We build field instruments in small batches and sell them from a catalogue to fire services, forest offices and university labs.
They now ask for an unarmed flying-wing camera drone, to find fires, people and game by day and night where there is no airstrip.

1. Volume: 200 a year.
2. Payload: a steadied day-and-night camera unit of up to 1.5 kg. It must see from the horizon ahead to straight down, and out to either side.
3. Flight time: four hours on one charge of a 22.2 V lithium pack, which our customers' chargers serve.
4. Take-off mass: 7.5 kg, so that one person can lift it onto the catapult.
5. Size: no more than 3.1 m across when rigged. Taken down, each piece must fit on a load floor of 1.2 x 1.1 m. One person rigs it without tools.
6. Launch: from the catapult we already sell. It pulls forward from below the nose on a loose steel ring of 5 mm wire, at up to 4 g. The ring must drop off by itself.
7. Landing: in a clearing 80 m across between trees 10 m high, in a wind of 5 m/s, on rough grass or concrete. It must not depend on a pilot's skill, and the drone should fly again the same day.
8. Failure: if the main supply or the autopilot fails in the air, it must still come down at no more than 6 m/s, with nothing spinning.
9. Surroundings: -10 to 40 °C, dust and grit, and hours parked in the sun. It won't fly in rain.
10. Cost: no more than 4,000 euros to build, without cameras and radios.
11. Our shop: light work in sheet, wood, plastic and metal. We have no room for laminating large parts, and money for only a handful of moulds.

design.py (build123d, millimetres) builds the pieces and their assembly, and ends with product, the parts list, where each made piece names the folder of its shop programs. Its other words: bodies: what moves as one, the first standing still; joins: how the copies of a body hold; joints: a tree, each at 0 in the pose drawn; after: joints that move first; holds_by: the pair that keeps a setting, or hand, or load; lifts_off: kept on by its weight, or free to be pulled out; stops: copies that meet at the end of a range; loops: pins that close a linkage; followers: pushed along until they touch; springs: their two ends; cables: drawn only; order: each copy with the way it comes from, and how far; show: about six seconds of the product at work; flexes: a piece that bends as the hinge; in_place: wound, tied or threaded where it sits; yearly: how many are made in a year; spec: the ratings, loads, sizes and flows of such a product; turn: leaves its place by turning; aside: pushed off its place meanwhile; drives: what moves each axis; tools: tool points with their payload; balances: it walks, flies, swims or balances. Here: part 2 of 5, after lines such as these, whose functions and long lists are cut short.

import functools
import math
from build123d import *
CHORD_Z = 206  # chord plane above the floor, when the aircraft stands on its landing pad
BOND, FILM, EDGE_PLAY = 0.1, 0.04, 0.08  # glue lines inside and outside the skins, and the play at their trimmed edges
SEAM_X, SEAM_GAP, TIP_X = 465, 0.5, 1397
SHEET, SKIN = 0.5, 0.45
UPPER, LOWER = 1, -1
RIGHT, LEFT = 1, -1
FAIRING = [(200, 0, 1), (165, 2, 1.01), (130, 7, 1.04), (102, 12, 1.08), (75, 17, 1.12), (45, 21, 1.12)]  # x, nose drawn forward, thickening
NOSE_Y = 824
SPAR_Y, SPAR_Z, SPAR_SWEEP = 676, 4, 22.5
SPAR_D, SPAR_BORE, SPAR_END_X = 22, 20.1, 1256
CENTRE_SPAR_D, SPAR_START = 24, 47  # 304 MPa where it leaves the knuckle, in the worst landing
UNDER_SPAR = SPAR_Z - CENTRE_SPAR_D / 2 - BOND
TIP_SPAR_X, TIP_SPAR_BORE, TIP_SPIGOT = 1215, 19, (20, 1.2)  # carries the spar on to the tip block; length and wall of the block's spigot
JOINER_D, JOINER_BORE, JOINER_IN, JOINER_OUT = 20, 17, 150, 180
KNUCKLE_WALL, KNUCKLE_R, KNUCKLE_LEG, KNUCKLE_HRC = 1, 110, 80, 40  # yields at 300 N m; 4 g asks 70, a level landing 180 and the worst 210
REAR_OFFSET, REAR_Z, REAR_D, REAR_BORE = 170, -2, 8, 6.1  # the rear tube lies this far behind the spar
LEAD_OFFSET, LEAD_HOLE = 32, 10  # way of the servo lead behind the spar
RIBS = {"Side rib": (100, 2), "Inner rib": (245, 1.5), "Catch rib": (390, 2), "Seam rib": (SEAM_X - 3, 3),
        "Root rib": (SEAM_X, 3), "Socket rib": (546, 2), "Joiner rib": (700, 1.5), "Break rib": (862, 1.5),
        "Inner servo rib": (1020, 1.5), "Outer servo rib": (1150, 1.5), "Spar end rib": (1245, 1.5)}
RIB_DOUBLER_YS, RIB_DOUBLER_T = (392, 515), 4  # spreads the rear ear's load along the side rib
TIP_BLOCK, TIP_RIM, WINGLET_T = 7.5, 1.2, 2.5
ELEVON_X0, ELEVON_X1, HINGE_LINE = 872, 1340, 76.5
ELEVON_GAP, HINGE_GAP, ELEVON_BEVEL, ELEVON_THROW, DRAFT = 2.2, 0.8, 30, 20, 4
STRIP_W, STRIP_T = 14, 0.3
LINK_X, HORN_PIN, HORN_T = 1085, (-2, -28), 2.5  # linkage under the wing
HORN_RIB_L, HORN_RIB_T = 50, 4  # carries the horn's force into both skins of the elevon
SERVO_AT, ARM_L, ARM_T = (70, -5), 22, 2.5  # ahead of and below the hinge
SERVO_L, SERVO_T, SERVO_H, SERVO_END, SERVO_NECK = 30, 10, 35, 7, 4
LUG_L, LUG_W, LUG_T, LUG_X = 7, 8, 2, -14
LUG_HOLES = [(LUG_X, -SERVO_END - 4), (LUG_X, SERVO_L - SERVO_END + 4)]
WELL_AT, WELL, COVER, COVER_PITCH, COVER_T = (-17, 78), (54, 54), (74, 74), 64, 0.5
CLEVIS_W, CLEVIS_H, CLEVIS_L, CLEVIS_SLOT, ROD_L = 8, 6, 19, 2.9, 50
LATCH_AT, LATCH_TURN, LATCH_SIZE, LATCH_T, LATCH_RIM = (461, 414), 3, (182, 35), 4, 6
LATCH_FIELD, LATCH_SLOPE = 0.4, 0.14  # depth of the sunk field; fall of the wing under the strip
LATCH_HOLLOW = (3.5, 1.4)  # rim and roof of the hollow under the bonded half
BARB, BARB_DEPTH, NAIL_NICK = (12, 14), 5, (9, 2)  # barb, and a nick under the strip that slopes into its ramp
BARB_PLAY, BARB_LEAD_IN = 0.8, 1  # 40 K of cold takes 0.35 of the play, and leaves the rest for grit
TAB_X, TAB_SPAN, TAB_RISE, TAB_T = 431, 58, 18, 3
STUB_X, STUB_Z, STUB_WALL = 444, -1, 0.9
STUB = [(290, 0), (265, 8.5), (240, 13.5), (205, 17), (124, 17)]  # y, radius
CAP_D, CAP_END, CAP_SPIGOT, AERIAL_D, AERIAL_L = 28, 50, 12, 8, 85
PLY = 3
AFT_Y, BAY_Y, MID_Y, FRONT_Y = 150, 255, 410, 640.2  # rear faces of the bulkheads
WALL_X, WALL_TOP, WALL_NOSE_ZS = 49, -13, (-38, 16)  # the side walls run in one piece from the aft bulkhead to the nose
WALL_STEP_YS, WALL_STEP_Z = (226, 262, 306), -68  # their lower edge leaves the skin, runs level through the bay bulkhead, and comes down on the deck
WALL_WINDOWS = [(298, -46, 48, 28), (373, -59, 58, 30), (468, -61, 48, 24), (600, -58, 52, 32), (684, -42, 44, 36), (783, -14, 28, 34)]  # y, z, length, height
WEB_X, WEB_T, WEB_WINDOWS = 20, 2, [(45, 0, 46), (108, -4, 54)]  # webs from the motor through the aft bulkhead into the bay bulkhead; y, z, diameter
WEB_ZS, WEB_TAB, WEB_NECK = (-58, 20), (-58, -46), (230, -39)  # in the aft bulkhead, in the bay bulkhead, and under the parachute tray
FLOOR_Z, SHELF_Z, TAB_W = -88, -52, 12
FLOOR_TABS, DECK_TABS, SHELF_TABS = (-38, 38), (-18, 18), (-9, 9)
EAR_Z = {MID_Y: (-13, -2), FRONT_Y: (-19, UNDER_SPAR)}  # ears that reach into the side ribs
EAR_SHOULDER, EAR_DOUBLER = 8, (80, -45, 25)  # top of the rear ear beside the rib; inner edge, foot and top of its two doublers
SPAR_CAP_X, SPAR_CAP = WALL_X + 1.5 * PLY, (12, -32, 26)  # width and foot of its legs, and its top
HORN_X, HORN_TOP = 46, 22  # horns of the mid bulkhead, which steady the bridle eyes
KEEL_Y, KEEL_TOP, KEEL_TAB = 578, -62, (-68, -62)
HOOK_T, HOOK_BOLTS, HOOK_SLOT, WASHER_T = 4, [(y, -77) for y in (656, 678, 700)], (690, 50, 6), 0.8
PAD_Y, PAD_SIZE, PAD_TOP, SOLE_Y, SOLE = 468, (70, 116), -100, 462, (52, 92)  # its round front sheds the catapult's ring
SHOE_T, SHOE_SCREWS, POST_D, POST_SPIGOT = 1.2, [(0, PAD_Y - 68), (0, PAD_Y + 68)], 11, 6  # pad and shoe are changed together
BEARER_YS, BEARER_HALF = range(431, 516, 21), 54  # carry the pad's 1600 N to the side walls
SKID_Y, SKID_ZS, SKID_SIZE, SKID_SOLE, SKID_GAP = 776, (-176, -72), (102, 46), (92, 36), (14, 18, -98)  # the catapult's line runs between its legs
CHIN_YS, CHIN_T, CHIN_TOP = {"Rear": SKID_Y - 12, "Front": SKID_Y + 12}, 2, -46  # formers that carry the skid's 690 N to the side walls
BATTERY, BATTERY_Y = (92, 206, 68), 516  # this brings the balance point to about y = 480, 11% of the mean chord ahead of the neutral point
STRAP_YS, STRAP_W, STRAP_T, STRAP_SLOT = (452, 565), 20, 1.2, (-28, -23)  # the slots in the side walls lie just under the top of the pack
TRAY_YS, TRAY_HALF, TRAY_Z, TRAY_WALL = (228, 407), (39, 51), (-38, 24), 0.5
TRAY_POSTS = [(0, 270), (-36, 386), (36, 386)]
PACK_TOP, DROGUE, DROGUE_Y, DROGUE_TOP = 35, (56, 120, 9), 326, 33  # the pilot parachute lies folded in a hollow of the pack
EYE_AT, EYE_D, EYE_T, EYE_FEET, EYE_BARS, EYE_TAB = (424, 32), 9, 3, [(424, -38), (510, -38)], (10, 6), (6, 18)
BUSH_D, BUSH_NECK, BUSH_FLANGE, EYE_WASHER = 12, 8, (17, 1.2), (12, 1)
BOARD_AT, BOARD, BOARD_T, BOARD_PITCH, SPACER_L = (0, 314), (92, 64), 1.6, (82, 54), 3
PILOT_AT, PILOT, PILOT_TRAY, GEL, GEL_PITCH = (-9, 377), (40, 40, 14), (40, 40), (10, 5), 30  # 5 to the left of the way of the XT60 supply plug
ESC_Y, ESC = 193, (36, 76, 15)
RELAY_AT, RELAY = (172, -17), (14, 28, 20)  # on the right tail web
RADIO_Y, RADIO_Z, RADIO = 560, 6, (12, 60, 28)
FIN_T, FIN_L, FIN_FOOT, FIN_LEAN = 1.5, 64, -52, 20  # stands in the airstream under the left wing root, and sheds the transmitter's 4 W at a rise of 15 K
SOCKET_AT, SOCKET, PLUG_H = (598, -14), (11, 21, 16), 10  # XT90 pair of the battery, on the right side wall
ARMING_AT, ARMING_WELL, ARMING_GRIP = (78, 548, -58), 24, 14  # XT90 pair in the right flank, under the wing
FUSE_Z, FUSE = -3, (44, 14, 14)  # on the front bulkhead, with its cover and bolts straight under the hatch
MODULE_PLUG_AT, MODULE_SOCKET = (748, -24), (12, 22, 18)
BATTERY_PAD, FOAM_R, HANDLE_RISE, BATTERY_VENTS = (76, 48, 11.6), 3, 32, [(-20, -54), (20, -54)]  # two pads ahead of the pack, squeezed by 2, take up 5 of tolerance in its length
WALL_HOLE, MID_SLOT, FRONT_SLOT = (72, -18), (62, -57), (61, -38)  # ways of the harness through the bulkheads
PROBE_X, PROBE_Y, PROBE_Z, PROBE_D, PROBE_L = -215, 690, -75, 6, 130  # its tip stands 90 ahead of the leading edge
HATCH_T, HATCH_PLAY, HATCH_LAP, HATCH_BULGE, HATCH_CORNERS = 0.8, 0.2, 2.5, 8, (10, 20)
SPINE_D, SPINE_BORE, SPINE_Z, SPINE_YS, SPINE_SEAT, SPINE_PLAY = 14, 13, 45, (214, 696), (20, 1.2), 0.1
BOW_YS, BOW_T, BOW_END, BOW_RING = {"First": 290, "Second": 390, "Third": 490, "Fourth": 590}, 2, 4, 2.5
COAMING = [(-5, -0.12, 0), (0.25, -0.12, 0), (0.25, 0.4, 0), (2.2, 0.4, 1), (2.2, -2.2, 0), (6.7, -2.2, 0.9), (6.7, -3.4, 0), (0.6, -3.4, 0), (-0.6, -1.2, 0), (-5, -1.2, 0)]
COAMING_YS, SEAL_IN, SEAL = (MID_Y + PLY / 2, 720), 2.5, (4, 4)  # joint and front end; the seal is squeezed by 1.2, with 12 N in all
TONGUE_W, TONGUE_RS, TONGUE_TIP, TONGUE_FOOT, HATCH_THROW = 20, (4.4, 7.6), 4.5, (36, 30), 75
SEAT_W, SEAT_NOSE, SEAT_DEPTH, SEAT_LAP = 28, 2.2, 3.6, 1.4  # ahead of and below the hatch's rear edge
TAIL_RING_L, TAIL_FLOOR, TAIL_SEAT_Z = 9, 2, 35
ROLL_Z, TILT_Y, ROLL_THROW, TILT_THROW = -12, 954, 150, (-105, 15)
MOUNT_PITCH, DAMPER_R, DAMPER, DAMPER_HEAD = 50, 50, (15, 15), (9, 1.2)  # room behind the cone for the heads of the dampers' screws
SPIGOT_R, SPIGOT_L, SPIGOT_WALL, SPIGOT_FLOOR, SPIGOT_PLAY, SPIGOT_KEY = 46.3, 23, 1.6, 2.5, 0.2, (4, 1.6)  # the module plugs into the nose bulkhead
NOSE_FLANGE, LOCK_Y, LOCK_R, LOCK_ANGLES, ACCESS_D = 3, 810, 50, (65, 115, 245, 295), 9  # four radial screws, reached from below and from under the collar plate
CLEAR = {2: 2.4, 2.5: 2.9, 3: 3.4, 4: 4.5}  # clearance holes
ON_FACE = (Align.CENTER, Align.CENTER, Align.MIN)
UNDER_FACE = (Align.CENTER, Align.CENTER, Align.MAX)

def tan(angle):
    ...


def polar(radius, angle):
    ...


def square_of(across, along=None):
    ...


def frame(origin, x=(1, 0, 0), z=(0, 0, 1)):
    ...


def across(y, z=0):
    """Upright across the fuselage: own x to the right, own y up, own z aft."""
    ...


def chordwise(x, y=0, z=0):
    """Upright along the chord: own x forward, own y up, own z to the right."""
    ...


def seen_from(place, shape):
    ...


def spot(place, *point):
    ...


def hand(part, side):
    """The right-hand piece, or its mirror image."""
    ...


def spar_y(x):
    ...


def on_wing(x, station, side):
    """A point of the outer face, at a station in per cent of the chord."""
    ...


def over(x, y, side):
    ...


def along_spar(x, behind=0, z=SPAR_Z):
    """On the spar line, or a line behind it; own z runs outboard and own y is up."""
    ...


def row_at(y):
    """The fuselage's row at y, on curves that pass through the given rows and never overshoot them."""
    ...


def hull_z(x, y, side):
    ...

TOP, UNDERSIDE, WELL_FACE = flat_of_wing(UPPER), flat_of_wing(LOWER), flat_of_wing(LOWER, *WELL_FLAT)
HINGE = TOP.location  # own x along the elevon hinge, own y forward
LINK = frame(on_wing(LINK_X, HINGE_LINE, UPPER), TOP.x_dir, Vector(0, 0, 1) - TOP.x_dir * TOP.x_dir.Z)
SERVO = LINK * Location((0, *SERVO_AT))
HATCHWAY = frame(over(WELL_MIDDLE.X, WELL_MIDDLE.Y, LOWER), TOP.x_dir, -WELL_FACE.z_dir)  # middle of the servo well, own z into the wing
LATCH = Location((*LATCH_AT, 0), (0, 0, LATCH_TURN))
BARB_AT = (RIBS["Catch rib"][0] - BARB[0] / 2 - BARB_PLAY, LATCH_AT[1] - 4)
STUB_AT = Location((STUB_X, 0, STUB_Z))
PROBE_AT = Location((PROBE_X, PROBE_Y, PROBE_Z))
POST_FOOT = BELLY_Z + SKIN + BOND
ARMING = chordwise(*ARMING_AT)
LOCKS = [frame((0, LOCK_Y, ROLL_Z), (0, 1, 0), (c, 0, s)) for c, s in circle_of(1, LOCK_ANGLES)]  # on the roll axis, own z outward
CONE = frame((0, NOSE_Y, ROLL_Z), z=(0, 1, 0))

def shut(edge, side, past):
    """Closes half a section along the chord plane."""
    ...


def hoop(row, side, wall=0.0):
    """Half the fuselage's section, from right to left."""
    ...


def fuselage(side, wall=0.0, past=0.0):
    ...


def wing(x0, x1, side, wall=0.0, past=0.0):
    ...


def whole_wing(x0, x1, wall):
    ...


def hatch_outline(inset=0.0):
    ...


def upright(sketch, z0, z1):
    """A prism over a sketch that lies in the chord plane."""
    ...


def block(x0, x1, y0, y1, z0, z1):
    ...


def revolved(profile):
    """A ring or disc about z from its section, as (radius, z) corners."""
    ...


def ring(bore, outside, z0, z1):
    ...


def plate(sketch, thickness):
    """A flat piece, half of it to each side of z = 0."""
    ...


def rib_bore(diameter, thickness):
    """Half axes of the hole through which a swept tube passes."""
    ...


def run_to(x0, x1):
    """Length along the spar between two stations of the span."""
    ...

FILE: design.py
def spar_tube(outside, bore, length):
    """From the seam, where it is mitred, inboard (negative length) or outboard."""
    way = math.copysign(1, length)
    with BuildPart() as tube:
        add(ring(bore, outside, *sorted((-way * outside, length))))
        split(bisect_by=Plane(along_spar(SEAM_X).inverse() * chordwise(SEAM_X)), keep=Keep.TOP if way > 0 else Keep.BOTTOM)
    return tube.part


def make_centre_spar():
    return spar_tube(CENTRE_SPAR_D, SPAR_BORE, SPAR_START - run_to(0, SEAM_X))


def make_panel_spar():
    return spar_tube(SPAR_D, SPAR_BORE, run_to(SEAM_X, SPAR_END_X))


def make_tip_spar():
    """Mitred against the tip block."""
    return spar_tube(JOINER_D, TIP_SPAR_BORE, run_to(TIP_X - TIP_BLOCK, TIP_SPAR_X))


def make_rear_spar():
    return spar_tube(REAR_D, REAR_BORE, run_to(SEAM_X, RIBS["Side rib"][0] - RIB_DOUBLER_T - 2))


def make_pin_socket():
    return spar_tube(REAR_D, REAR_BORE, run_to(SEAM_X, RIBS["Socket rib"][0] + 6))


def make_joiner():
    r, bore = JOINER_D / 2, JOINER_BORE / 2
    return revolved([(bore, -JOINER_IN), (r - 1, -JOINER_IN), (r, 2 - JOINER_IN), (r, JOINER_OUT - 2), (r - 1, JOINER_OUT), (bore, JOINER_OUT)])


def knuckle_path():
    """The four corners of the knuckle's centre line, about the point where the spars would meet."""
    bend = KNUCKLE_R * tan(SPAR_SWEEP)
    return [Vector(*polar(run, angle)) for run, angle in ((bend + KNUCKLE_LEG, 180 + SPAR_SWEEP), (bend, 180 + SPAR_SWEEP), (bend, -SPAR_SWEEP), (bend + KNUCKLE_LEG, -SPAR_SWEEP))]


def make_spar_knuckle():
    a, b, c, d = knuckle_path()
    with BuildPart() as knuckle:
        with BuildLine() as path:
            Line(a, b)
            RadiusArc(b, c, KNUCKLE_R)
            Line(c, d)
        with BuildSketch(Plane(a, z_dir=b - a)):
            Circle(JOINER_D / 2)
            Circle(JOINER_D / 2 - KNUCKLE_WALL, mode=Mode.SUBTRACT)
        sweep(path=path.line)
    return knuckle.part


def make_wing_socket():
    with BuildPart() as socket:
        add(revolved([(0, -18), (LEAD_HOLE / 2, -18), (LEAD_HOLE / 2, 0), (3.5, 0), (3.1, -0.5), (3.1, -7), (0, -7)]))
        split(bisect_by=Plane(along_spar(SEAM_X).inverse() * chordwise(SEAM_X - 0.2)), keep=Keep.BOTTOM)
    return socket.part


def make_wing_plug():
    with BuildPart() as plug:
        add(ring(0, LEAD_HOLE, 0.2, 16))
        split(bisect_by=Plane(along_spar(SEAM_X).inverse() * chordwise(SEAM_X + 0.2)), keep=Keep.TOP)
        add(revolved([(0, -6.8), (2.5, -6.8), (3, -6.3), (3, 4), (0, 4)]))
    return plug.part


# ---------------------------------------------------------------- elevons

def elevon_body(wall=0.0, top=0.0):
    """The wedge under the hinge line, with its bevelled nose and drafted ends, up to top."""
    lean = tan(DRAFT)
    edge = on_wing(ELEVON_X1, 100, UPPER) - on_wing(ELEVON_X0, 100, UPPER)
    faces = [frame(on_wing(ELEVON_X0, 100, LOWER), TOP.x_dir, UNDERSIDE.z_dir),
             frame(on_wing(ELEVON_X0, 100, UPPER), edge, edge.normalized().cross(TOP.z_dir) - TOP.z_dir * lean),
             frame(on_wing(ELEVON_X0, HINGE_LINE, UPPER), (0, 1, 0), (-1, 0, -2 * lean)),
             frame(on_wing(ELEVON_X1, HINGE_LINE, UPPER), (0, 1, 0), (1, 0, -2 * lean)),
             HINGE * frame((0, -HINGE_GAP, 0), z=(0, *polar(1, -ELEVON_BEVEL)))]
    with BuildPart() as wedge:
        add(block(-40, 560, -120, 10, -30, top))
        for face in faces:
            split(bisect_by=Plane(HINGE.inverse() * face).offset(-wall), keep=Keep.BOTTOM)
    return wedge.part


def make_elevon_shell(side):
    with BuildPart() as shell:
        add(elevon_body(0, -SHEET - BOND))
        add(elevon_body(SKIN, 1), mode=Mode.SUBTRACT)
    return hand(shell.part, side)


def make_elevon_skin():
    return plate(elevon_body().faces().sort_by(Axis.Z)[-1], SHEET)


HINGE_L = (on_wing(ELEVON_X1, HINGE_LINE, UPPER) - TOP.origin).length


HORN_RIB = chordwise((LINK.position - TOP.origin).length)  # seen from the hinge


def make_horn_rib():
    room = seen_from(HORN_RIB, elevon_body(SKIN + BOND, -SHEET - BOND))
    with BuildSketch() as rib:
        add(room.split(Plane.XY, Keep.BOTTOM).faces().sort_by(Axis.Z)[-1])
        Rectangle(2 * HORN_RIB_L, 60, mode=Mode.INTERSECT)
    return plate(rib.sketch, HORN_RIB_T)


def make_hinge_strip():
    with BuildSketch() as strip:  # aramid cloth, painted over; it hinges and seals the gap
        Rectangle(HINGE_L - 8, STRIP_W)
    return plate(strip.sketch, STRIP_T)


def make_horn(side):
    under = Plane(LINK.inverse() * frame(on_wing(ELEVON_X0, 100, LOWER), TOP.x_dir, UNDERSIDE.z_dir))
    with BuildPart() as horn:
        add(block(-12, 12, -40, -11, -20, 0))
        split(bisect_by=under.offset(1.6), keep=Keep.BOTTOM)
        with BuildSketch(Plane.YZ):
            Polygon((-34, -6), (-12, -19), (HORN_PIN[0] - 3.2, HORN_PIN[1] - 1), (HORN_PIN[0] + 2.9, HORN_PIN[1] + 1.5), (-11, -9), align=None)
            with Locations(HORN_PIN):
                Circle(3.4)
                Circle(1.1, mode=Mode.SUBTRACT)
        extrude(amount=HORN_T / 2, both=True)
        split(bisect_by=under.offset(FILM), keep=Keep.TOP)
    return hand(horn.part, side)


def make_servo_frame(side):
    mount = HATCHWAY.inverse() * SERVO
    with BuildPart() as well:
        with BuildSketch(Plane.XY.offset(SKIN + BOND)):
            RectangleRounded(*COVER, 5)
        extrude(amount=1.2)
        with BuildSketch(Plane.XY.offset(SKIN + BOND)):
            RectangleRounded(WELL[0] + 2.8, WELL[1] + 2.8, 5.4)
            with Locations(*square_of(COVER_PITCH)):
                Circle(2.8)
        extrude(amount=6.4)
        with BuildSketch():
            RectangleRounded(*WELL, 4)
            with Locations(*square_of(COVER_PITCH)):
                Circle(0.9)
        extrude(amount=8, mode=Mode.SUBTRACT)
        for (x, y), way in zip(LUG_HOLES, (-1, 1)):  # a post stands on the rim and reaches over each lug of the servo
            with BuildSketch(Plane(mount) * Location((x, y, 0)) * Plane.YZ.location):
                Polygon(*[(way * u, v) for u, v in [(-3.6, LUG_T / 2), (4, LUG_T / 2), (7, -8), (10.5, -8), (7.5, 7), (-3.6, 7)]][::way], align=None)
            extrude(amount=LUG_W / 2 + 1, both=True)
            with Locations(mount * Location((x, y, 0))):
                Cylinder(0.9, 8, align=ON_FACE, mode=Mode.SUBTRACT)
    return hand(well.part, side)


def make_servo_cover():
    arm = spot(HATCHWAY.inverse() * SERVO, 0, 0, -12)
    with BuildSketch() as cover:
        RectangleRounded(*COVER, 5)
        with Locations(*square_of(COVER_PITCH)):
            Circle(1.25, mode=Mode.SUBTRACT)
        with Locations((arm.X, arm.Y)):
            SlotOverall(32, 5, rotation=90, mode=Mode.SUBTRACT)
    return plate(cover.sketch, COVER_T)


def make_servo_case():
    """Flat wing servo: the output lies along x, and the case behind it."""
    middle = SERVO_L / 2 - SERVO_END
    with BuildPart() as case:
        with Locations((-SERVO_NECK - SERVO_H / 2, middle, 0)):
            Box(SERVO_H, SERVO_L, SERVO_T)
        fillet(case.edges().filter_by(Axis.X), 1)
        for x in (-SERVO_NECK - 5, -SERVO_NECK - SERVO_H + 5):  # seams of the three case sections
            with BuildSketch(Plane.YZ.offset(x)):
                with Locations((middle, 0)):
                    Rectangle(SERVO_L + 1, SERVO_T + 1)
                    RectangleRounded(SERVO_L - 0.6, SERVO_T - 0.6, 0.8, mode=Mode.SUBTRACT)
            extrude(amount=0.3, mode=Mode.SUBTRACT)
        with BuildSketch():
            with Locations((LUG_X, middle)):
                RectangleRounded(LUG_W, SERVO_L + 2 * LUG_L, 2)
            with Locations(*LUG_HOLES):
                Circle(1.2, mode=Mode.SUBTRACT)
        extrude(amount=LUG_T / 2, both=True)
        with Locations(chordwise(-SERVO_NECK)):
            Cylinder(4.5, 1.5, align=ON_FACE)
            Cylinder(2.55, 10, mode=Mode.SUBTRACT)
    return case.part


def make_servo_arm():
    with BuildPart() as arm:
        with BuildSketch(Plane.YZ):
            Circle(4.3)
            Polygon((-4.3, 0), (-2.8, -ARM_L), (2.8, -ARM_L), (4.3, 0), align=None)
            with Locations((0, -ARM_L)):
                Circle(2.8)
                Circle(1.025, mode=Mode.SUBTRACT)
        extrude(amount=ARM_T / 2, both=True)
        with Locations(chordwise(0)):
            Cylinder(2.5, SERVO_NECK + 4.9, align=UNDER_FACE)
            Cylinder(2.2, ARM_T / 2 + 1.4, align=ON_FACE)  # head of the arm's screw
    return arm.part


def make_clevis():
    with BuildPart() as clevis:
        with BuildSketch(Plane.YZ):
            Circle(CLEVIS_H / 2)
            Rectangle(CLEVIS_L, CLEVIS_H, align=(Align.MAX, Align.CENTER))
            Circle(1, mode=Mode.SUBTRACT)
        extrude(amount=CLEVIS_W / 2, both=True)
        Box(CLEVIS_SLOT, 20, 10, mode=Mode.SUBTRACT)
        with Locations(chordwise(0)):
            Cylinder(1.05, CLEVIS_W, align=ON_FACE, mode=Mode.SUBTRACT)
        with Locations(across(-9)):
            Cylinder(1.5, CLEVIS_L, align=ON_FACE, mode=Mode.SUBTRACT)
    return clevis.part


# ---------------------------------------------------------------- joint strips, stubs and probe

def outer_z(x, y):
    return max(p.Z for p, _ in wing(FAIRING[0][0], TIP_X, UPPER).find_intersection_points(Axis((x, y, 0), (0, 0, 1))))


def make_joint_strip(side):
    """A spring latch: bonded to the panel, its barb drops in behind a rib of the centre section. The left one has a raised tab."""
    x0, x1 = SEAM_X - 110, SEAM_X + 110
    face = over(*BARB_AT, UPPER).Z
    with BuildPart() as strip:
        Box(*LATCH_SIZE, 80)
        add(seen_from(LATCH, wing(x0, x1, UPPER, -FILM - LATCH_T)), mode=Mode.INTERSECT)
        add(seen_from(LATCH, wing(x0 - 5, x1 + 5, UPPER, -FILM, 3)), mode=Mode.SUBTRACT)
        with BuildPart(mode=Mode.SUBTRACT):  # sunk field inside a rim
            with Locations((LATCH_SIZE[0] / 4, 0, 0)):
                Box(LATCH_SIZE[0] / 2 - 2 * LATCH_RIM, LATCH_SIZE[1] - 2 * LATCH_RIM, 80, align=ON_FACE)
            add(seen_from(LATCH, wing(x0, x1, UPPER, LATCH_FIELD - LATCH_T, 3)), mode=Mode.SUBTRACT)
        with BuildPart(mode=Mode.SUBTRACT):
            with Locations(*[(LATCH_SIZE[0] * k / 8 + 2, 0, 0) for k in (1, 3)]):
                Box(LATCH_SIZE[0] / 4 - 3 * LATCH_HOLLOW[0], LATCH_SIZE[1] - 2 * LATCH_HOLLOW[0], 80, align=ON_FACE)
            add(seen_from(LATCH, wing(x0, x1, UPPER, LATCH_HOLLOW[1] - LATCH_T, 3)), mode=Mode.INTERSECT)
        ends = [[spot(LATCH, along - LATCH_SIZE[0] / 2, y, 0) for y in (-20, -7, 7, 20)] for along in (-NAIL_NICK[0], 2 * NAIL_NICK[0])]
        slopes = [Edge.make_spline([Vector(p.X, p.Y, outer_z(p.X, p.Y) + rise) for p in end]) for end, rise in zip(ends, (2 * NAIL_NICK[1], -NAIL_NICK[1]))]
        add(seen_from(LATCH, Solid.make_loft([shut(slope, UPPER, 0) for slope in slopes], ruled=True)), mode=Mode.SUBTRACT)  # a fingernail lifts the free end here
        with BuildSketch(Plane(LATCH.inverse() * frame((*BARB_AT, face), z=(0, -1, -LATCH_SLOPE)))):
            Polygon((-BARB[0] / 2, 1), (-BARB[0] / 2, 0.1), (BARB[0] / 2 - 2, -BARB_DEPTH), (BARB[0] / 2 - BARB_LEAD_IN, -BARB_DEPTH),
                    (BARB[0] / 2, BARB_LEAD_IN - BARB_DEPTH), (BARB[0] / 2, 1), align=None)
        extrude(amount=BARB[1] / 2, both=True)
        if side == LEFT:
            foot = over(TAB_X, LATCH_AT[1] - 5, UPPER) + Vector(0, 0, LATCH_T - 1.5)
            with BuildSketch(Plane(LATCH.inverse() * frame(foot, (1, 0, 0.04), (0, -1, -LATCH_SLOPE)))):
                with BuildLine():
                    outer = ThreePointArc((-TAB_SPAN / 2, TAB_RISE), (0, 0), (TAB_SPAN / 2, TAB_RISE))
                    inner = ThreePointArc((TAB_T - TAB_SPAN / 2, TAB_RISE + 1), (0, TAB_T), (TAB_SPAN / 2 - TAB_T, TAB_RISE + 1))
                    Line(outer @ 0, inner @ 0)
                    Line(outer @ 1, inner @ 1)
                make_face()
            extrude(amount=LATCH_SIZE[1] / 2, both=True)
    return hand(strip.part, side)


def stub_body(wall=0.0):
    (tip, _), *curve, (end, radius) = STUB
    with BuildPart() as body:
        with BuildSketch():
            with BuildLine():
                nose = Spline((0, tip - 3 * wall), *[(r - wall, y) for y, r in curve], tangents=[(0.5, -1), (0, -1)])
                Polyline(nose @ 1, (radius - wall, end + wall * 2), (0, end + wall * 2), nose @ 0)
            make_face()
        revolve(axis=Axis.Y)
    return body.part


def make_stub_fairing(side):
    with BuildPart() as stub:
        add(stub_body())
        add(stub_body(STUB_WALL), mode=Mode.SUBTRACT)
        with Locations(across(STUB[-1][0])):
            Cylinder(STUB[-1][1] - STUB_WALL / 2, CAP_SPIGOT, align=UNDER_FACE)
            Cylinder(CAP_D / 2 - 1.4, 3 * CAP_SPIGOT, mode=Mode.SUBTRACT)
        add(seen_from(STUB_AT, whole_wing(STUB_X - 30, STUB_X + 30, -BOND)), mode=Mode.SUBTRACT)
    return hand(stub.part.solids().sort_by(SortBy.VOLUME)[-1], side)


def make_stub_cap():
    r, length, bore = CAP_D / 2, STUB[-1][0] - CAP_END, AERIAL_D / 2 + 0.1
    with BuildPart() as cap:
        add(revolved([(0, length), (r, length), (r, 0), (r - 1.5, 0), (r - 1.5, 0.6 - CAP_SPIGOT), (r - 1.8, -CAP_SPIGOT), (r - 2.6, -CAP_SPIGOT),
                      (r - 2.6, 1), (r - STUB_WALL, 3), (r - STUB_WALL, length - 4), (r - 3, length - 2), (bore + 1, length - 2), (bore + 1, length - 16), (bore, length - 16), (bore, length - 2), (0, length - 2)]))
        fillet(cap.edges().filter_by(GeomType.CIRCLE).group_by(Axis.Z)[-1], 4)
    return cap.part


def make_aerial():
    return revolved([(0, 0), (AERIAL_D / 2, 0), (AERIAL_D / 2, 10 - AERIAL_L), (2.5, 8 - AERIAL_L), (2.5, -AERIAL_L), (0, -AERIAL_L)])


def make_probe_mast():
    with BuildPart() as mast:
        with BuildSketch(Plane.XY.offset(-PROBE_D)):
            with Locations((0, -3)):
                SlotOverall(40, PROBE_D + 3, rotation=90)
        extrude(amount=-PROBE_Z)
        fillet(mast.edges().group_by(Axis.Z)[0], 3)
        with BuildSketch(Plane.XY.offset(-3)):
            with Locations((0, -9)):
                SlotOverall(22, PROBE_D, rotation=90)
        extrude(amount=-PROBE_Z, mode=Mode.SUBTRACT)
        with BuildSketch(Plane.XY.offset(PROBE_D)):
            with Locations((0, -3)):
                SlotOverall(38, PROBE_D + 1, rotation=90)
        extrude(amount=-PROBE_Z, mode=Mode.SUBTRACT)
        with Locations(across(0)):
            Cylinder(PROBE_D / 2 + 0.1, 30, align=UNDER_FACE, mode=Mode.SUBTRACT)
        add(seen_from(PROBE_AT, whole_wing(PROBE_X - 12, PROBE_X + 12, -FILM)), mode=Mode.SUBTRACT)
    return mast.part


def make_probe():
    r = PROBE_D / 2
    return revolved([(0, 0), (r, 0), (r, PROBE_L - 6), (1.2, PROBE_L), (0.8, PROBE_L), (0.8, PROBE_L - 10), (0, PROBE_L - 10)])


# ---------------------------------------------------------------- frame of the fuselage

def hull_face(y0, y1, wall=SKIN + BOND / 2):
    """The section that fits inside the skins from y0 to y1: own x to the right, own y up."""
    row = [0, *(min(a, b) for a, b in zip(row_at(y0)[1:], row_at(y1)[1:]))]
    a, b = (seen_from(across(0), hoop(row, side, wall)) for side in (UPPER, LOWER))
    return Face(Wire([a, b.reversed()]))


def window(half, z0, z1, radius=8):
    with BuildSketch() as hole:
        with Locations((0, (z0 + z1) / 2)):
            RectangleRounded(2 * half, z1 - z0, radius)
    return hole.sketch


def mortises(xs, top):
    with BuildSketch() as slots:
        with Locations(*[(x, top - PLY / 2) for x in xs]):
            Rectangle(TAB_W + 0.2, PLY + 0.2)
    return slots.sketch


def upright_slots(x, thickness, *spans):
    """Slots for a pair of plates whose inner faces stand at x."""
    with BuildSketch() as slots:
        for z0, z1 in spans:
            with Locations(*[(side * (x + thickness / 2), (z0 + z1) / 2) for side in (RIGHT, LEFT)]):
                Rectangle(thickness + 0.2, z1 - z0 + 0.2)
    return slots.sketch


def make_aft_bulkhead():
    with BuildSketch() as former:
        add(hull_face(AFT_Y, AFT_Y + PLY))
        add(window(WEB_X - 5, SHELF_Z + 5, WEB_ZS[1] + 6), mode=Mode.SUBTRACT)
        with Locations((-35, 0), (35, 0)):
            SlotOverall(44, 15, rotation=90, mode=Mode.SUBTRACT)
        add(mortises(SHELF_TABS, SHELF_Z), mode=Mode.SUBTRACT)
        add(upright_slots(WEB_X, WEB_T, WEB_ZS), mode=Mode.SUBTRACT)
        add(upright_slots(WALL_X, 4 * PLY, (FLOOR_Z, WALL_TOP)), mode=Mode.SUBTRACT)  # it hangs on the ends of the side walls
    return plate(former.sketch, PLY)


def make_bay_bulkhead():
    with BuildSketch() as former:
        add(hull_face(BAY_Y, BAY_Y + PLY))
        add(window(WALL_X - 6, TRAY_Z[0] - 2, 100), mode=Mode.SUBTRACT)
        add(window(58, HORN_TOP, 100), mode=Mode.SUBTRACT)  # for the coaming
        add(window(WEB_X - 6, SHELF_Z + 4, 0, 3), mode=Mode.SUBTRACT)
        add(window(34, FLOOR_Z + 8, SHELF_Z - 14, 6), mode=Mode.SUBTRACT)
        add(mortises(SHELF_TABS, SHELF_Z), mode=Mode.SUBTRACT)
        add(mortises(DECK_TABS, FLOOR_Z), mode=Mode.SUBTRACT)
        add(upright_slots(WEB_X, WEB_T, WEB_TAB), mode=Mode.SUBTRACT)
        add(upright_slots(WALL_X, PLY, (WALL_STEP_Z, WALL_TOP)), mode=Mode.SUBTRACT)
        with Locations((-63, -10), (63, -10)):
            SlotOverall(48, 10, rotation=90, mode=Mode.SUBTRACT)
    return plate(former.sketch, PLY)


def ears(y):
    with BuildSketch() as both:
        with Locations((0, EAR_Z[y][0])):
            Rectangle(2 * (sum(RIBS["Side rib"]) + 2), EAR_Z[y][1] - EAR_Z[y][0], align=(Align.CENTER, Align.MIN))
            if y == MID_Y:
                Rectangle(2 * (RIBS["Side rib"][0] - RIB_DOUBLER_T - BOND), EAR_SHOULDER - EAR_Z[y][0], align=(Align.CENTER, Align.MIN))
    return both.sketch


def main_former(y):
    """A bulkhead at one end of the battery, with ears for the side ribs, slots for the side walls and mortises for the floor."""
    with BuildSketch() as former:
        add(hull_face(y, y + PLY))
        add(ears(y))
        add(mortises(FLOOR_TABS, FLOOR_Z), mode=Mode.SUBTRACT)
        add(upright_slots(WALL_X, PLY, (FLOOR_Z, WALL_TOP)), mode=Mode.SUBTRACT)
    return former.sketch


def make_mid_bulkhead():
    with BuildSketch() as former:
        add(main_former(MID_Y))
        add(window(HORN_X, EAR_Z[MID_Y][1], 100), mode=Mode.SUBTRACT)
        add(window(71, HORN_TOP, 100), mode=Mode.SUBTRACT)  # for the coaming
        add(mortises(DECK_TABS, FLOOR_Z), mode=Mode.SUBTRACT)
        add(upright_slots(WALL_X + PLY, EYE_T, EYE_TAB), mode=Mode.SUBTRACT)
        with Locations(*BATTERY_VENTS):
            Circle(16, mode=Mode.SUBTRACT)
        with Locations(WALL_HOLE, (-WALL_HOLE[0], WALL_HOLE[1])):
            Circle(7, mode=Mode.SUBTRACT)
        with Locations(MID_SLOT, (-MID_SLOT[0], MID_SLOT[1])):
            SlotOverall(40, 12, rotation=90, mode=Mode.SUBTRACT)
    return plate(former.sketch, PLY)


def make_ear_doubler():
    x, z0, z1 = EAR_DOUBLER
    with BuildSketch() as doubler:
        add(hull_face(MID_Y - PLY, MID_Y + 2 * PLY))
        add(ears(MID_Y))
        with Locations((x, z0)):
            Rectangle(40, z1 - z0, align=(Align.MIN, Align.MIN), mode=Mode.INTERSECT)
    return plate(doubler.sketch, PLY)


def make_front_bulkhead():
    with BuildSketch() as former:
        add(main_former(FRONT_Y))
        with Locations((0, EAR_Z[FRONT_Y][1])):
            Rectangle(300, 100, align=(Align.CENTER, Align.MIN), mode=Mode.SUBTRACT)
        with Locations((0, FUSE_Z)):
            RectangleRounded(FUSE[0] + 6, FUSE[2] + 2, 2)
        with Locations(*BATTERY_VENTS):
            Circle(14, mode=Mode.SUBTRACT)
        with Locations(FRONT_SLOT, (-FRONT_SLOT[0], FRONT_SLOT[1])):
            SlotOverall(34, 10, rotation=90, mode=Mode.SUBTRACT)
        with Locations((0, FLOOR_Z - PLY + BOND)):  # for the keel
            Rectangle(PLY + 0.2, 30, align=(Align.CENTER, Align.MAX), mode=Mode.SUBTRACT)
    return plate(former.sketch, PLY)

def hull_line(x, ys, side):
    """Points (y, z) just inside the skin, for the edge of a plate whose outer face stands at x."""
    inside = fuselage(side, SKIN, 3)
    return [(y, side * (max(side * p.Z for p, _ in inside.find_intersection_points(Axis((x, y, 0), (0, 0, 1)))) - FILM)) for y in ys]


def make_side_wall():
    """Slides aft through three bulkheads, stands on deck and battery floor, and carries the tail, the spar and the nose."""
    y1, nose, (leaves, falls, lands) = FRONT_Y + PLY, NOSE_Y - NOSE_FLANGE, WALL_STEP_YS
    boom, chin = (hull_line(WALL_X + PLY, [a + (b - a) * k / 8 for k in range(9)], LOWER) for a, b in ((AFT_Y, leaves - 2), (y1, nose)))
    with BuildSketch() as wall:
        with BuildLine():
            Spline(*boom)
            Polyline(boom[-1], (leaves + 8, WALL_STEP_Z), (falls, WALL_STEP_Z), (lands, FLOOR_Z), (y1, FLOOR_Z), chin[0])
            Spline(*chin)
            Polyline(chin[-1], (nose, WALL_NOSE_ZS[1]), (SPAR_Y + 30, WALL_NOSE_ZS[1]), (SPAR_Y - 4, SPAR_Z), (y1 + 8, SPAR_Z), (y1, SPAR_Z - 8), (y1, WALL_TOP), (AFT_Y, WALL_TOP), boom[0])
        make_face()
        with Locations((spar_y(WALL_X + PLY / 2), SPAR_Z)):  # saddle for the spar
            Ellipse(*rib_bore(CENTRE_SPAR_D, PLY), mode=Mode.SUBTRACT)
        for y, z, length, height in WALL_WINDOWS:
            with Locations((y, z)):
                RectangleRounded(length, height, 9, mode=Mode.SUBTRACT)
        with Locations(*EYE_FEET):
            Circle((BUSH_D + BOND) / 2, mode=Mode.SUBTRACT)
        with Locations(*[(y, sum(STRAP_SLOT) / 2) for y in STRAP_YS]):
            RectangleRounded(STRAP_W + 4, STRAP_SLOT[1] - STRAP_SLOT[0], 2, mode=Mode.SUBTRACT)
        with Locations(*[(y, CHIN_TOP) for y in CHIN_YS.values()]):
            Rectangle(CHIN_T + 0.2, 40, align=(Align.CENTER, Align.MAX), mode=Mode.SUBTRACT)
    return plate(wall.sketch, PLY)


def make_spar_cap():
    """Straddles the spar and the front bulkhead, and is bonded to the outside of a side wall."""
    (leg, foot, top), (along, high), y = SPAR_CAP, rib_bore(CENTRE_SPAR_D, PLY), spar_y(SPAR_CAP_X)
    with BuildSketch() as cap:
        with Locations((y, (foot + top) / 2)):
            RectangleRounded(2 * (along + leg), top - foot, 5)
        with Locations((y, SPAR_Z)):
            Ellipse(along, high, mode=Mode.SUBTRACT)
            Rectangle(2 * along, 100, align=(Align.CENTER, Align.MAX), mode=Mode.SUBTRACT)
        with Locations((FRONT_Y + PLY / 2, UNDER_SPAR + BOND)):
            Rectangle(PLY + 0.2, 100, align=(Align.CENTER, Align.MAX), mode=Mode.SUBTRACT)
    return plate(cap.sketch, PLY)


def make_belly_bearer():
    """Fills the belly from the pad up to the battery floor, and runs out under both side walls."""
    with BuildSketch() as bearer:
        add(hull_face(BEARER_YS[0] - PLY, BEARER_YS[-1] + PLY))
        with Locations((0, FLOOR_Z - PLY)):
            Rectangle(2 * BEARER_HALF, 40, align=(Align.CENTER, Align.MAX), mode=Mode.INTERSECT)
            Rectangle(TAB_W, 2 * PLY)
    return plate(bearer.sketch, PLY)


def make_chin_former(name):
    """Halved into both side walls and over the keel."""
    y = CHIN_YS[name]
    with BuildSketch() as former:
        add(hull_face(y - CHIN_T / 2, y + CHIN_T / 2))
        with Locations((0, CHIN_TOP)):
            Rectangle(2 * (WALL_X + PLY + 3), 80, align=(Align.CENTER, Align.MAX), mode=Mode.INTERSECT)
        with Locations((0, KEEL_TOP)):
            Rectangle(PLY + 0.2, 40, align=(Align.CENTER, Align.MAX), mode=Mode.SUBTRACT)
    return plate(former.sketch, CHIN_T)


def make_tail_web():
    ys, seat = [TAIL_RING_L + BOND + (AFT_Y - TAIL_RING_L - BOND) * k / 6 for k in range(7)], TAIL_SEAT_Z - BOND
    top, bottom = (hull_line(WEB_X + WEB_T, ys, side) for side in (UPPER, LOWER))
    with BuildSketch() as web:
        with BuildLine():
            Spline(*top)
            Spline(*bottom)
            Polyline(top[-1], (AFT_Y, WEB_ZS[1]), (AFT_Y + PLY, WEB_ZS[1]), (RELAY_AT[0] + RELAY[1] / 2, RELAY_AT[1] + RELAY[2] / 2 + 3), WEB_NECK, (BAY_Y, WEB_NECK[1]), (BAY_Y, WEB_TAB[1]),
                     (BAY_Y + PLY, WEB_TAB[1]), (BAY_Y + PLY, WEB_TAB[0]), (AFT_Y, WEB_ZS[0]), bottom[-1])
            Polyline(top[0], (ys[0], seat), (TAIL_FLOOR, seat), (TAIL_FLOOR, -seat), (ys[0], -seat), bottom[0])
        make_face()
        for y, z, d in WEB_WINDOWS:
            with Locations((y, z)):
                Circle(d / 2, mode=Mode.SUBTRACT)
    return plate(web.sketch, WEB_T)


def make_nose_bulkhead():
    """A flange with a socket for the camera module, and a cheek for each side wall."""
    bore, y0, (z0, z1) = SPIGOT_R + SPIGOT_PLAY, NOSE_Y - SPIGOT_L - 1, WALL_NOSE_ZS
    with BuildPart() as bulkhead:
        extrude(hull_face(NOSE_Y - NOSE_FLANGE, NOSE_Y).moved(across(NOSE_Y)), amount=NOSE_FLANGE, dir=(0, -1, 0))
        with BuildSketch(Plane(across(NOSE_Y - 1))):
            with Locations((0, (z0 + z1) / 2)):
                Rectangle(2 * (WALL_X - BOND), z1 - z0)
                Rectangle(2 * (WALL_X - BOND - SPIGOT_WALL), z1 - z0 - 2 * SPIGOT_WALL, mode=Mode.SUBTRACT)
            with Locations((0, ROLL_Z)):
                Circle(bore + 2)
                Rectangle(SPIGOT_KEY[0] + 4, bore + SPIGOT_KEY[1] + 2, align=(Align.CENTER, Align.MIN))
        extrude(amount=SPIGOT_L)
        with Locations(*LOCKS):
            Cylinder(5, LOCK_R, align=ON_FACE)
            Cylinder(CLEAR[4] / 2, LOCK_R, align=ON_FACE, mode=Mode.SUBTRACT)
        with Locations(frame((0, 0, ROLL_Z), z=(0, 1, 0))):
            add(revolved([(0, y0), (bore, y0), (bore, NOSE_Y - 1), (bore + 1, NOSE_Y), (0, NOSE_Y)]), mode=Mode.SUBTRACT)
        add(block(-SPIGOT_KEY[0] / 2 - SPIGOT_PLAY, SPIGOT_KEY[0] / 2 + SPIGOT_PLAY, y0, NOSE_Y, 0, ROLL_Z + bore + SPIGOT_KEY[1]), mode=Mode.SUBTRACT)
        add(block(-PLY / 2 - BOND, PLY / 2 + BOND, NOSE_Y - NOSE_FLANGE, NOSE_Y, KEEL_TAB[0] - BOND, KEEL_TAB[1] + BOND), mode=Mode.SUBTRACT)
        with Locations(CONE):
            with PolarLocations(DAMPER_R, 4):
                Cylinder(DAMPER_HEAD[0] / 2, 2 * DAMPER_HEAD[1], mode=Mode.SUBTRACT)
    return bulkhead.part


def floor_between(y0, y1, half0, half1, tabs):
    """A floor from the front face of one bulkhead to the rear face of the next, with tabs into both."""
    with BuildSketch() as floor:
        Polygon((-half0, y0 + PLY), (half0, y0 + PLY), (half1, y1), (-half1, y1), align=None)
        with Locations(*[(x, (y0 + y1 + PLY) / 2) for x in tabs]):
            Rectangle(TAB_W, y1 - y0 + PLY)
    return floor.sketch


def make_controller_shelf():
    with BuildSketch() as shelf:
        add(floor_between(AFT_Y, BAY_Y, WEB_X - BOND, WEB_X - BOND, SHELF_TABS))
        with Locations((0, ESC_Y)):
            SlotOverall(56, 18, rotation=90, mode=Mode.SUBTRACT)
    return plate(shelf.sketch, PLY)


BOARD_HOLES = [(BOARD_AT[0] + x, BOARD_AT[1] + y) for x, y in square_of(*BOARD_PITCH)]


def make_electronics_deck():
    with BuildSketch() as deck:
        add(floor_between(BAY_Y, MID_Y, 28, WALL_X, DECK_TABS))
        Polygon(*[(side * x, y) for side in (RIGHT, LEFT) for x, y in [(28, BAY_Y + PLY), (WALL_X + PLY, WALL_STEP_YS[2]), (WALL_X + PLY, MID_Y)][::side]], align=None)
        with Locations(BOARD_AT):
            RectangleRounded(*BOARD, 5)
            RectangleRounded(BOARD[0] - 30, BOARD[1] - 20, 8, mode=Mode.SUBTRACT)
        with Locations(PILOT_AT):
            Circle(12, mode=Mode.SUBTRACT)
        with Locations(SHOE_SCREWS[0]):
            Circle((POST_SPIGOT + 0.2) / 2, mode=Mode.SUBTRACT)
        with Locations(*BOARD_HOLES, *TRAY_POSTS):
            Circle(CLEAR[3] / 2, mode=Mode.SUBTRACT)
    return plate(deck.sketch, PLY)


def make_battery_floor():
    with BuildSketch() as floor:
        add(floor_between(MID_Y, FRONT_Y, 54, 54, FLOOR_TABS))
        with Locations(*[(0, y) for y in BEARER_YS]):
            Rectangle(TAB_W + 0.2, PLY + 0.2, mode=Mode.SUBTRACT)
        with Locations(SHOE_SCREWS[1]):
            Circle((POST_SPIGOT + 0.2) / 2, mode=Mode.SUBTRACT)
        with Locations(*[(x, y) for x in (-24, 24) for y in (553, 607)]):
            RectangleRounded(32, 44, 10, mode=Mode.SUBTRACT)
    return plate(floor.sketch, PLY)


def make_battery_pad():
    with BuildSketch() as outline:
        RectangleRounded(*BATTERY_PAD[:2], FOAM_R)
    return plate(outline.sketch, BATTERY_PAD[2])


def make_pad_post():
    """Takes an insert for the pad's shoe; own z = 0 lies on the belly."""
    high = FLOOR_Z - PLY - POST_FOOT
    return revolved([(2.5, 0), (POST_D / 2, 0), (POST_D / 2, high), (POST_SPIGOT / 2, high), (POST_SPIGOT / 2, high + PLY - 0.2), (0, high + PLY - 0.2), (0, 9), (2.5, 9)])


def make_bridle_eye():
    """A post and a tie, with a tab into a horn of the mid bulkhead."""
    with BuildSketch() as eye:
        for foot, width in zip(EYE_FEET, EYE_BARS):
            SlotCenterPoint((Vector(EYE_AT) + Vector(foot)) / 2, foot, width)
        with Locations((MID_Y, sum(EYE_TAB) / 2)):
            Rectangle(EYE_AT[0] - MID_Y, EYE_TAB[1] - EYE_TAB[0], align=(Align.MIN, Align.CENTER))
        with Locations(*EYE_FEET):
            Circle(BUSH_NECK / 2 + 3.5)
            Circle((BUSH_NECK + BOND) / 2, mode=Mode.SUBTRACT)
        with Locations(EYE_AT):
            Circle(EYE_D / 2 + 4.5)
            Circle(EYE_D / 2, mode=Mode.SUBTRACT)
    return plate(eye.sketch, EYE_T)


def bush_profile():
    """Own z runs outboard from the side wall's inner face."""
    (flange, thick), neck, end = BUSH_FLANGE, BUSH_NECK / 2, PLY + EYE_T - 0.2
    return [(flange / 2, -thick), (flange / 2, 0), (BUSH_D / 2, 0), (BUSH_D / 2, PLY), (neck, PLY), (neck, end - 0.4), (neck - 0.4, end)]


def make_eye_bush():
    corners = bush_profile()
    return revolved([(2, corners[0][1]), *corners, (2, corners[-1][1])])


def make_cooling_fin():
    top = RADIO_Z + RADIO[2] / 2
    with BuildSketch() as fin:
        with Locations((RADIO_Y, (top + FIN_FOOT) / 2)):
            RectangleRounded(FIN_L, top - FIN_FOOT, 6)
    return plate(fin.sketch, FIN_T)


def make_keel():
    y1, nose, end, under_floor = FRONT_Y + PLY, NOSE_Y - NOSE_FLANGE, NOSE_Y - DAMPER_HEAD[1], FLOOR_Z - PLY
    belly = hull_line(PLY / 2, [KEEL_Y + (nose - KEEL_Y) * k / 10 for k in range(11)], LOWER)
    with BuildSketch() as keel:
        with BuildLine():
            Spline(*belly)
            Polyline(belly[-1], (nose, KEEL_TAB[0]), (end, KEEL_TAB[0]), (end, KEEL_TOP), (y1, KEEL_TOP), (y1, under_floor), (KEEL_Y, under_floor), belly[0])
        make_face()
        with Locations(*HOOK_BOLTS):
            Circle(CLEAR[4] / 2, mode=Mode.SUBTRACT)
    return plate(keel.sketch, PLY)


def make_launch_hook():
    y = HOOK_SLOT[0]
    with BuildSketch() as hook:  # open to the rear, so that the catapult's ring drops out
        Polygon((y - 41, -70), (y - 41, -84), (y - 21, -84), (y - 21, -101), (y + 4, -101), (y + 4, -109), (y - 14, -110), (y - 14, -117), (y + 10, -117), (y + 21, -94), (y + 17, -70), align=None)
        fillet(hook.vertices(), 2.5)
        with Locations(*HOOK_BOLTS):
            Circle(CLEAR[4] / 2, mode=Mode.SUBTRACT)
    return plate(hook.sketch, HOOK_T)


def pad_body():
    with BuildPart() as pad:
        for z, y, (width, length) in ((-CHORD_Z, SOLE_Y, SOLE), (PAD_TOP, PAD_Y, PAD_SIZE)):
            with BuildSketch(Plane.XY.offset(z)):
                with Locations((0, y)):
                    Ellipse(length / 2, width / 2, rotation=90)
        loft(ruled=True)
        fillet(pad.edges().group_by(Axis.Z)[0], 4)
    return pad.part


def make_belly_pad():
    with BuildPart() as pad:
        add(pad_body())
        add(fuselage(LOWER, -2 * FILM - SHOE_T), mode=Mode.SUBTRACT)
    return pad.part


def make_pad_shoe():
    (_, y0), (_, y1) = SHOE_SCREWS
    with BuildSketch() as outline:
        with Locations((0, PAD_Y)):
            Ellipse(PAD_SIZE[1] / 2 + 1, PAD_SIZE[0] / 2 + 1, rotation=90)
            SlotCenterToCenter(y1 - y0, 16, rotation=90)
        with Locations(*SHOE_SCREWS):
            Circle(CLEAR[4] / 2, mode=Mode.SUBTRACT)
    with BuildPart() as shoe:
        add(fuselage(LOWER, -FILM - SHOE_T, 2) & upright(outline.sketch, -CHORD_Z, FLOOR_Z))
        add(fuselage(LOWER, -FILM, 3), mode=Mode.SUBTRACT)
    return shoe.part


def skid_body():
    (narrow, wide, roof), (sole, top) = SKID_GAP, SKID_ZS
    with BuildPart() as skid:
        for z, size in ((sole, SKID_SOLE), (top, SKID_SIZE)):
            with BuildSketch(Plane.XY.offset(z)):
                with Locations((0, SKID_Y)):
                    SlotOverall(*size)
        loft(ruled=True)
        with BuildSketch(Plane(across(SKID_Y))) as gap:
            Polygon((-wide, sole - 1), (wide, sole - 1), (narrow, roof), (-narrow, roof), align=None)
            fillet(gap.vertices().group_by(Axis.Y)[-1], 8)
        extrude(amount=SKID_SIZE[1], both=True, mode=Mode.SUBTRACT)
    return skid.part


def make_nose_skid():
    with BuildPart() as skid:
        add(skid_body())
        add(fuselage(LOWER, -FILM), mode=Mode.SUBTRACT)
    return skid.part


# ---------------------------------------------------------------- battery, boards and parachute

def unit_box(size, radius=2):
    with BuildPart() as unit:
        Box(*size)
        fillet(unit.edges(), radius)
    return unit.part


def make_battery():
    with BuildPart() as pack:
        Box(*BATTERY, align=ON_FACE)
        fillet(pack.edges().filter_by(Axis.Y), 3)
        with Locations(*[(side * BATTERY[0] / 2, 0, BATTERY[2] * k / 6) for side in (RIGHT, LEFT) for k in range(1, 6)]):
            Box(1, BATTERY[1], 1, rotation=(0, 45, 0), mode=Mode.SUBTRACT)  # between the six cells
    return pack.part


def make_battery_strap():
    """Each half is looped round the top rail of a side wall; they close on each other over the pack."""
    t, top, rail, inside, outside = STRAP_T, FLOOR_Z + BATTERY[2], STRAP_SLOT[1], WALL_X, WALL_X + PLY
    corner, lap = inside - 0.5 + rail - t - top, BATTERY[0] / 2 - 6
    with BuildPart() as strap:
        with BuildSketch(Plane.XZ):
            Polygon((0, top), (corner, top), (inside - 0.5, rail - t), (outside + t, rail - t), (outside + t, WALL_TOP + t), (inside - 0.4, WALL_TOP + t), (lap, top + 2 * t), (0, top + 2 * t), align=None)
            Polygon((lap + 0.4, top + t), (corner + 0.5, top + t), (inside, rail), (outside, rail), (outside, WALL_TOP), (inside, WALL_TOP), align=None, mode=Mode.SUBTRACT)
            mirror(about=Plane.YZ)
        extrude(amount=STRAP_W / 2, both=True)
    return strap.part


def make_battery_handle():
    """Webbing that is bonded down both flanks of the pack."""
    half, high = BATTERY[0] / 2, BATTERY[2]
    with BuildPart() as handle:
        with BuildSketch(Plane.XZ):
            for grow, mode in ((STRAP_T, Mode.ADD), (0, Mode.SUBTRACT)):
                flank = [(half + grow, 8), (half + grow, high + grow / 2), (half - 18 + grow / 2, high + HANDLE_RISE + grow)]
                Polygon(*flank, *[(-x, z) for x, z in flank[::-1]], align=None, mode=mode)
        extrude(amount=STRAP_W / 2, both=True)
    return handle.part


def make_power_board():
    with BuildPart() as board:
        with BuildSketch():
            RectangleRounded(*BOARD, 3)
            with Locations(*square_of(*BOARD_PITCH)):
                Circle(1.6, mode=Mode.SUBTRACT)
        extrude(amount=BOARD_T)
    return board.part


def make_autopilot_tray():
    with BuildSketch() as tray:
        RectangleRounded(*PILOT_TRAY, 4)
        Circle(10, mode=Mode.SUBTRACT)
    return plate(tray.sketch, 2)


def make_autopilot():
    with BuildPart() as pilot:
        Box(*PILOT, align=ON_FACE)
        fillet(pilot.edges().filter_by(Axis.Z), 4)
        chamfer(pilot.edges().group_by(Axis.Z)[-1], 1)
        with PolarLocations(PILOT[0] / 2, 4):
            with Locations(*[(0, y, 8) for y in (-10, 0, 10)]):
                Box(4, 8, 4, mode=Mode.SUBTRACT)  # keyed sockets
    return pilot.part


def make_motor_controller():
    with BuildPart() as esc:
        Box(*ESC, align=ON_FACE)
        fillet(esc.edges().filter_by(Axis.Z), 3)
        with Locations(*[(x, 0, ESC[2]) for x in range(-12, 13, 4)]):
            Box(2, ESC[1], 8, mode=Mode.SUBTRACT)  # cooling fins
    return esc.part


def make_radio():
    with BuildPart() as radio:
        add(unit_box(RADIO, 1))
        with Locations(across(-RADIO[1] / 2)):
            Cylinder(3, 8, align=ON_FACE)  # aerial socket
    return radio.part


def make_battery_socket():
    with BuildPart() as socket:
        Box(*SOCKET, align=UNDER_FACE)
        Box(8, 18, 16, mode=Mode.SUBTRACT)
    return socket.part


def make_battery_plug():
    with BuildPart() as plug:
        Box(8.04, 17.96, 7.8, align=UNDER_FACE)
        Box(10, 20, PLUG_H, align=ON_FACE)
    return plug.part


def make_arming_plug():
    """Both poles are bridged inside the grip."""
    with BuildPart() as plug:
        add(make_battery_plug())
        Box(4, 16, PLUG_H + ARMING_GRIP, align=ON_FACE)
        with Locations(chordwise(0, 0, PLUG_H + ARMING_GRIP / 2)):
            Cylinder(4, 10, mode=Mode.SUBTRACT)
    return plug.part


def make_arming_holder():
    """Stands on the side wall, and reaches the skin with a well for the plug."""
    depth = ARMING_AT[0] - WALL_X - PLY
    with BuildPart() as holder:
        Box(SOCKET[0] + 3.4, SOCKET[1] + 3.4, depth, align=UNDER_FACE)
        with Locations((0, 0, -1.5)):
            Cylinder(ARMING_WELL / 2 + 2.5, 14, align=ON_FACE)
        add(seen_from(ARMING, fuselage(LOWER, SKIN + BOND, 3)), mode=Mode.INTERSECT)
        Cylinder(ARMING_WELL / 2, 14, align=ON_FACE, mode=Mode.SUBTRACT)
        Box(SOCKET[0] + 2 * BOND, SOCKET[1] + 2 * BOND, SOCKET[2], align=UNDER_FACE, mode=Mode.SUBTRACT)
        with Locations((2.5, 0, -SOCKET[2] + 8)):  # for the leads
            Box(SOCKET[0], 17, depth - SOCKET[2] + 6.5, align=UNDER_FACE, mode=Mode.SUBTRACT)
    return holder.part


def make_module_socket():
    with BuildPart() as socket:
        Box(*MODULE_SOCKET, align=UNDER_FACE)
        Box(8, 18, 12, mode=Mode.SUBTRACT)
    return socket.part


def make_module_plug():
    with BuildPart() as plug:
        Box(8.04, 17.96, 5.8, align=UNDER_FACE)
        Box(10, 20, PLUG_H, align=ON_FACE)
    return plug.part


def tray_body(wall=0.0, top=TRAY_Z[1]):
    with BuildPart() as tub:
        for z in (TRAY_Z[0] + wall, top):
            inset = wall + (TRAY_Z[1] - z) * tan(DRAFT)
            (y0, y1), (w0, w1) = TRAY_YS, TRAY_HALF
            with BuildSketch(Plane.XY.offset(z)) as outline:
                Polygon((inset - w0, y0 + inset), (w0 - inset, y0 + inset), (w1 - inset, y1 - inset), (inset - w1, y1 - inset), align=None)
                fillet(outline.vertices(), 16 - inset)
        loft(ruled=True)
        fillet(tub.edges().group_by(Axis.Z)[0], 4 - wall)
    return tub.part


def make_parachute_tray():
    with BuildPart() as tray:
        add(tray_body())
        add(tray_body(TRAY_WALL, TRAY_Z[1] + 3), mode=Mode.SUBTRACT)
        with Locations(*[(x, y, TRAY_Z[0]) for x, y in TRAY_POSTS]):
            Cylinder(CLEAR[3] / 2, 4, mode=Mode.SUBTRACT)
    return tray.part


def make_parachute():
    with BuildPart() as pack:
        add(tray_body(TRAY_WALL + 0.2, PACK_TOP + 0.2).moved(Location((0, 0, -0.2))))
        fillet(pack.edges().group_by(Axis.Z)[-1], 14)
        with Locations(*[(x, y, TRAY_Z[0]) for x, y in TRAY_POSTS]):
            Cylinder(4, 6, mode=Mode.SUBTRACT)  # the cloth gives way to the screw heads
        with BuildSketch(Plane.XY.offset(DROGUE_TOP - DROGUE[2])):
            with Locations((0, DROGUE_Y)):
                RectangleRounded(DROGUE[0] + 2, DROGUE[1] + 2, 5)
        extrude(amount=2 * DROGUE[2], mode=Mode.SUBTRACT)
    return pack.part


# ---------------------------------------------------------------- hatch and release

def deck_shell(outer, inner, region):
    """What lies within region between two depths under the top of the fuselage."""
    return (fuselage(UPPER, outer, 2) & region).cut(fuselage(UPPER, inner, 3))


def make_hatch():
    with BuildPart() as hatch:
        add(deck_shell(-HATCH_PLAY - HATCH_T, -HATCH_PLAY, upright(hatch_outline(), 15, 80)))
    return hatch.part


def rim_edges():
    """The right edge of the hatch's opening: its rear arc, its corner and its flank, each running forward."""
    arc, corner, flank = hatch_outline(HATCH_LAP).edges().filter_by(lambda edge: max((edge @ end).X for end in (0, 1)) > 0).sort_by(Axis.Y)[:3]
    return [edge if (edge @ 1 - edge @ 0).dot(Vector(1, 1)) > 0 else edge.reversed() for edge in (arc, corner, flank)]


def share_of(edge, axis):
    """How far along an edge a line crosses it."""
    return edge.param_at_point(edge.find_intersection_points(axis)[0])


def along_rim(edge, start, end, count, section, wall=SKIN):
    """A section carried along an edge of the opening, at its height over the face that lies wall inside the skin's outer face."""
    hull, wires = fuselage(UPPER, wall, 3), []
    for k in range(count + 1):
        share = start + (end - start) * k / count
        origin, inward = edge @ share, Vector(0, 0, 1).cross(edge % share)
        points = [max((p for p, _ in hull.find_intersection_points(Axis(origin + inward * s, (0, 0, 1)))), key=lambda p: p.Z) + Vector(0, 0, high) for s, high, _ in section]
        ends = [[b + (other - b).normalized() * r for other in (a, c)] for a, b, c, (*_, r) in zip([points[-1], *points], points, [*points[1:], points[0]], section)]
        rounds = [Edge.make_bezier(a, b, c) for (a, c), b, (*_, r) in zip(ends, points, section) if r]
        wires.append(Wire([*rounds, *(Edge.make_line(a[1], b[0]) for a, b in zip(ends, [*ends[1:], ends[0]]))]))
    return Solid.make_loft(wires)


def on_flank(y):
    return share_of(rim_edges()[2], Axis((0, y, 0), (1, 0, 0)))


def make_rear_coaming(side):
    """Bonded under the rim: its bead keeps the bridle off the skin's edge, and its ledge takes the seal."""
    arc, corner, flank = rim_edges()
    with BuildPart() as coaming:
        add(along_rim(arc, share_of(arc, Axis((SEAT_W / 2 + 1.5, 0, 0), (0, 1, 0))), 1, 3, COAMING))
        add(along_rim(corner, 0, 1, 4, COAMING))
        add(along_rim(flank, 0, on_flank(COAMING_YS[0] - BOND), 12, COAMING))
    return hand(coaming.part, side)


def make_front_coaming(side):
    return hand(along_rim(rim_edges()[2], on_flank(COAMING_YS[0] + BOND), on_flank(COAMING_YS[1]), 12, COAMING), side)


def make_hatch_seal(side):
    (width, high), top = SEAL, -FILM
    section = [(SEAL_IN, top, 0), (SEAL_IN + width, top, 0), (SEAL_IN + width, top - high, 0), (SEAL_IN, top - high, 0)]
    return hand(along_rim(rim_edges()[2], 0, on_flank(COAMING_YS[1]), 24, section, -HATCH_PLAY), side)


def make_hatch_bow(name):
    y = BOW_YS[name]
    half = (rim_edges()[2] @ on_flank(y)).X - max(s for s, *_ in COAMING) - 1.5
    end, hub = hull_z(half, y, UPPER) - BOW_END, SPINE_D / 2 + BOW_RING
    with BuildSketch() as bow:
        add(hull_face(y - BOW_T / 2, y + BOW_T / 2, BOND - HATCH_PLAY))
        Polygon((-half, 80), (-half, end), (-hub, SPINE_Z), (hub, SPINE_Z), (half, end), (half, 80), align=None, mode=Mode.INTERSECT)
        with Locations((0, SPINE_Z)):
            Circle(hub)
            Circle(SPINE_D / 2 + SPINE_PLAY, mode=Mode.SUBTRACT)
    return plate(bow.sketch, BOW_T)


def spine_socket(mouth, floor):
    """A blind socket for the spine, with a web up to the hatch."""
    (y0, y1), r, wall = sorted((mouth, floor + math.copysign(2, floor - mouth))), SPINE_D / 2 + SPINE_PLAY, SPINE_SEAT[1]
    with BuildPart() as socket:
        with BuildSketch(Plane(across(y1, SPINE_Z))):
            Circle(r + wall)
            Rectangle(r, 3 * r, align=(Align.CENTER, Align.MIN))
        extrude(amount=y1 - y0)
        with Locations(across(max(mouth, floor), SPINE_Z)):
            Cylinder(r, abs(mouth - floor), align=ON_FACE, mode=Mode.SUBTRACT)
    return socket.part


LANYARD_EYE = (TONGUE_FOOT[1] - 6, -4.5)  # ahead of and below the hatch's rear edge
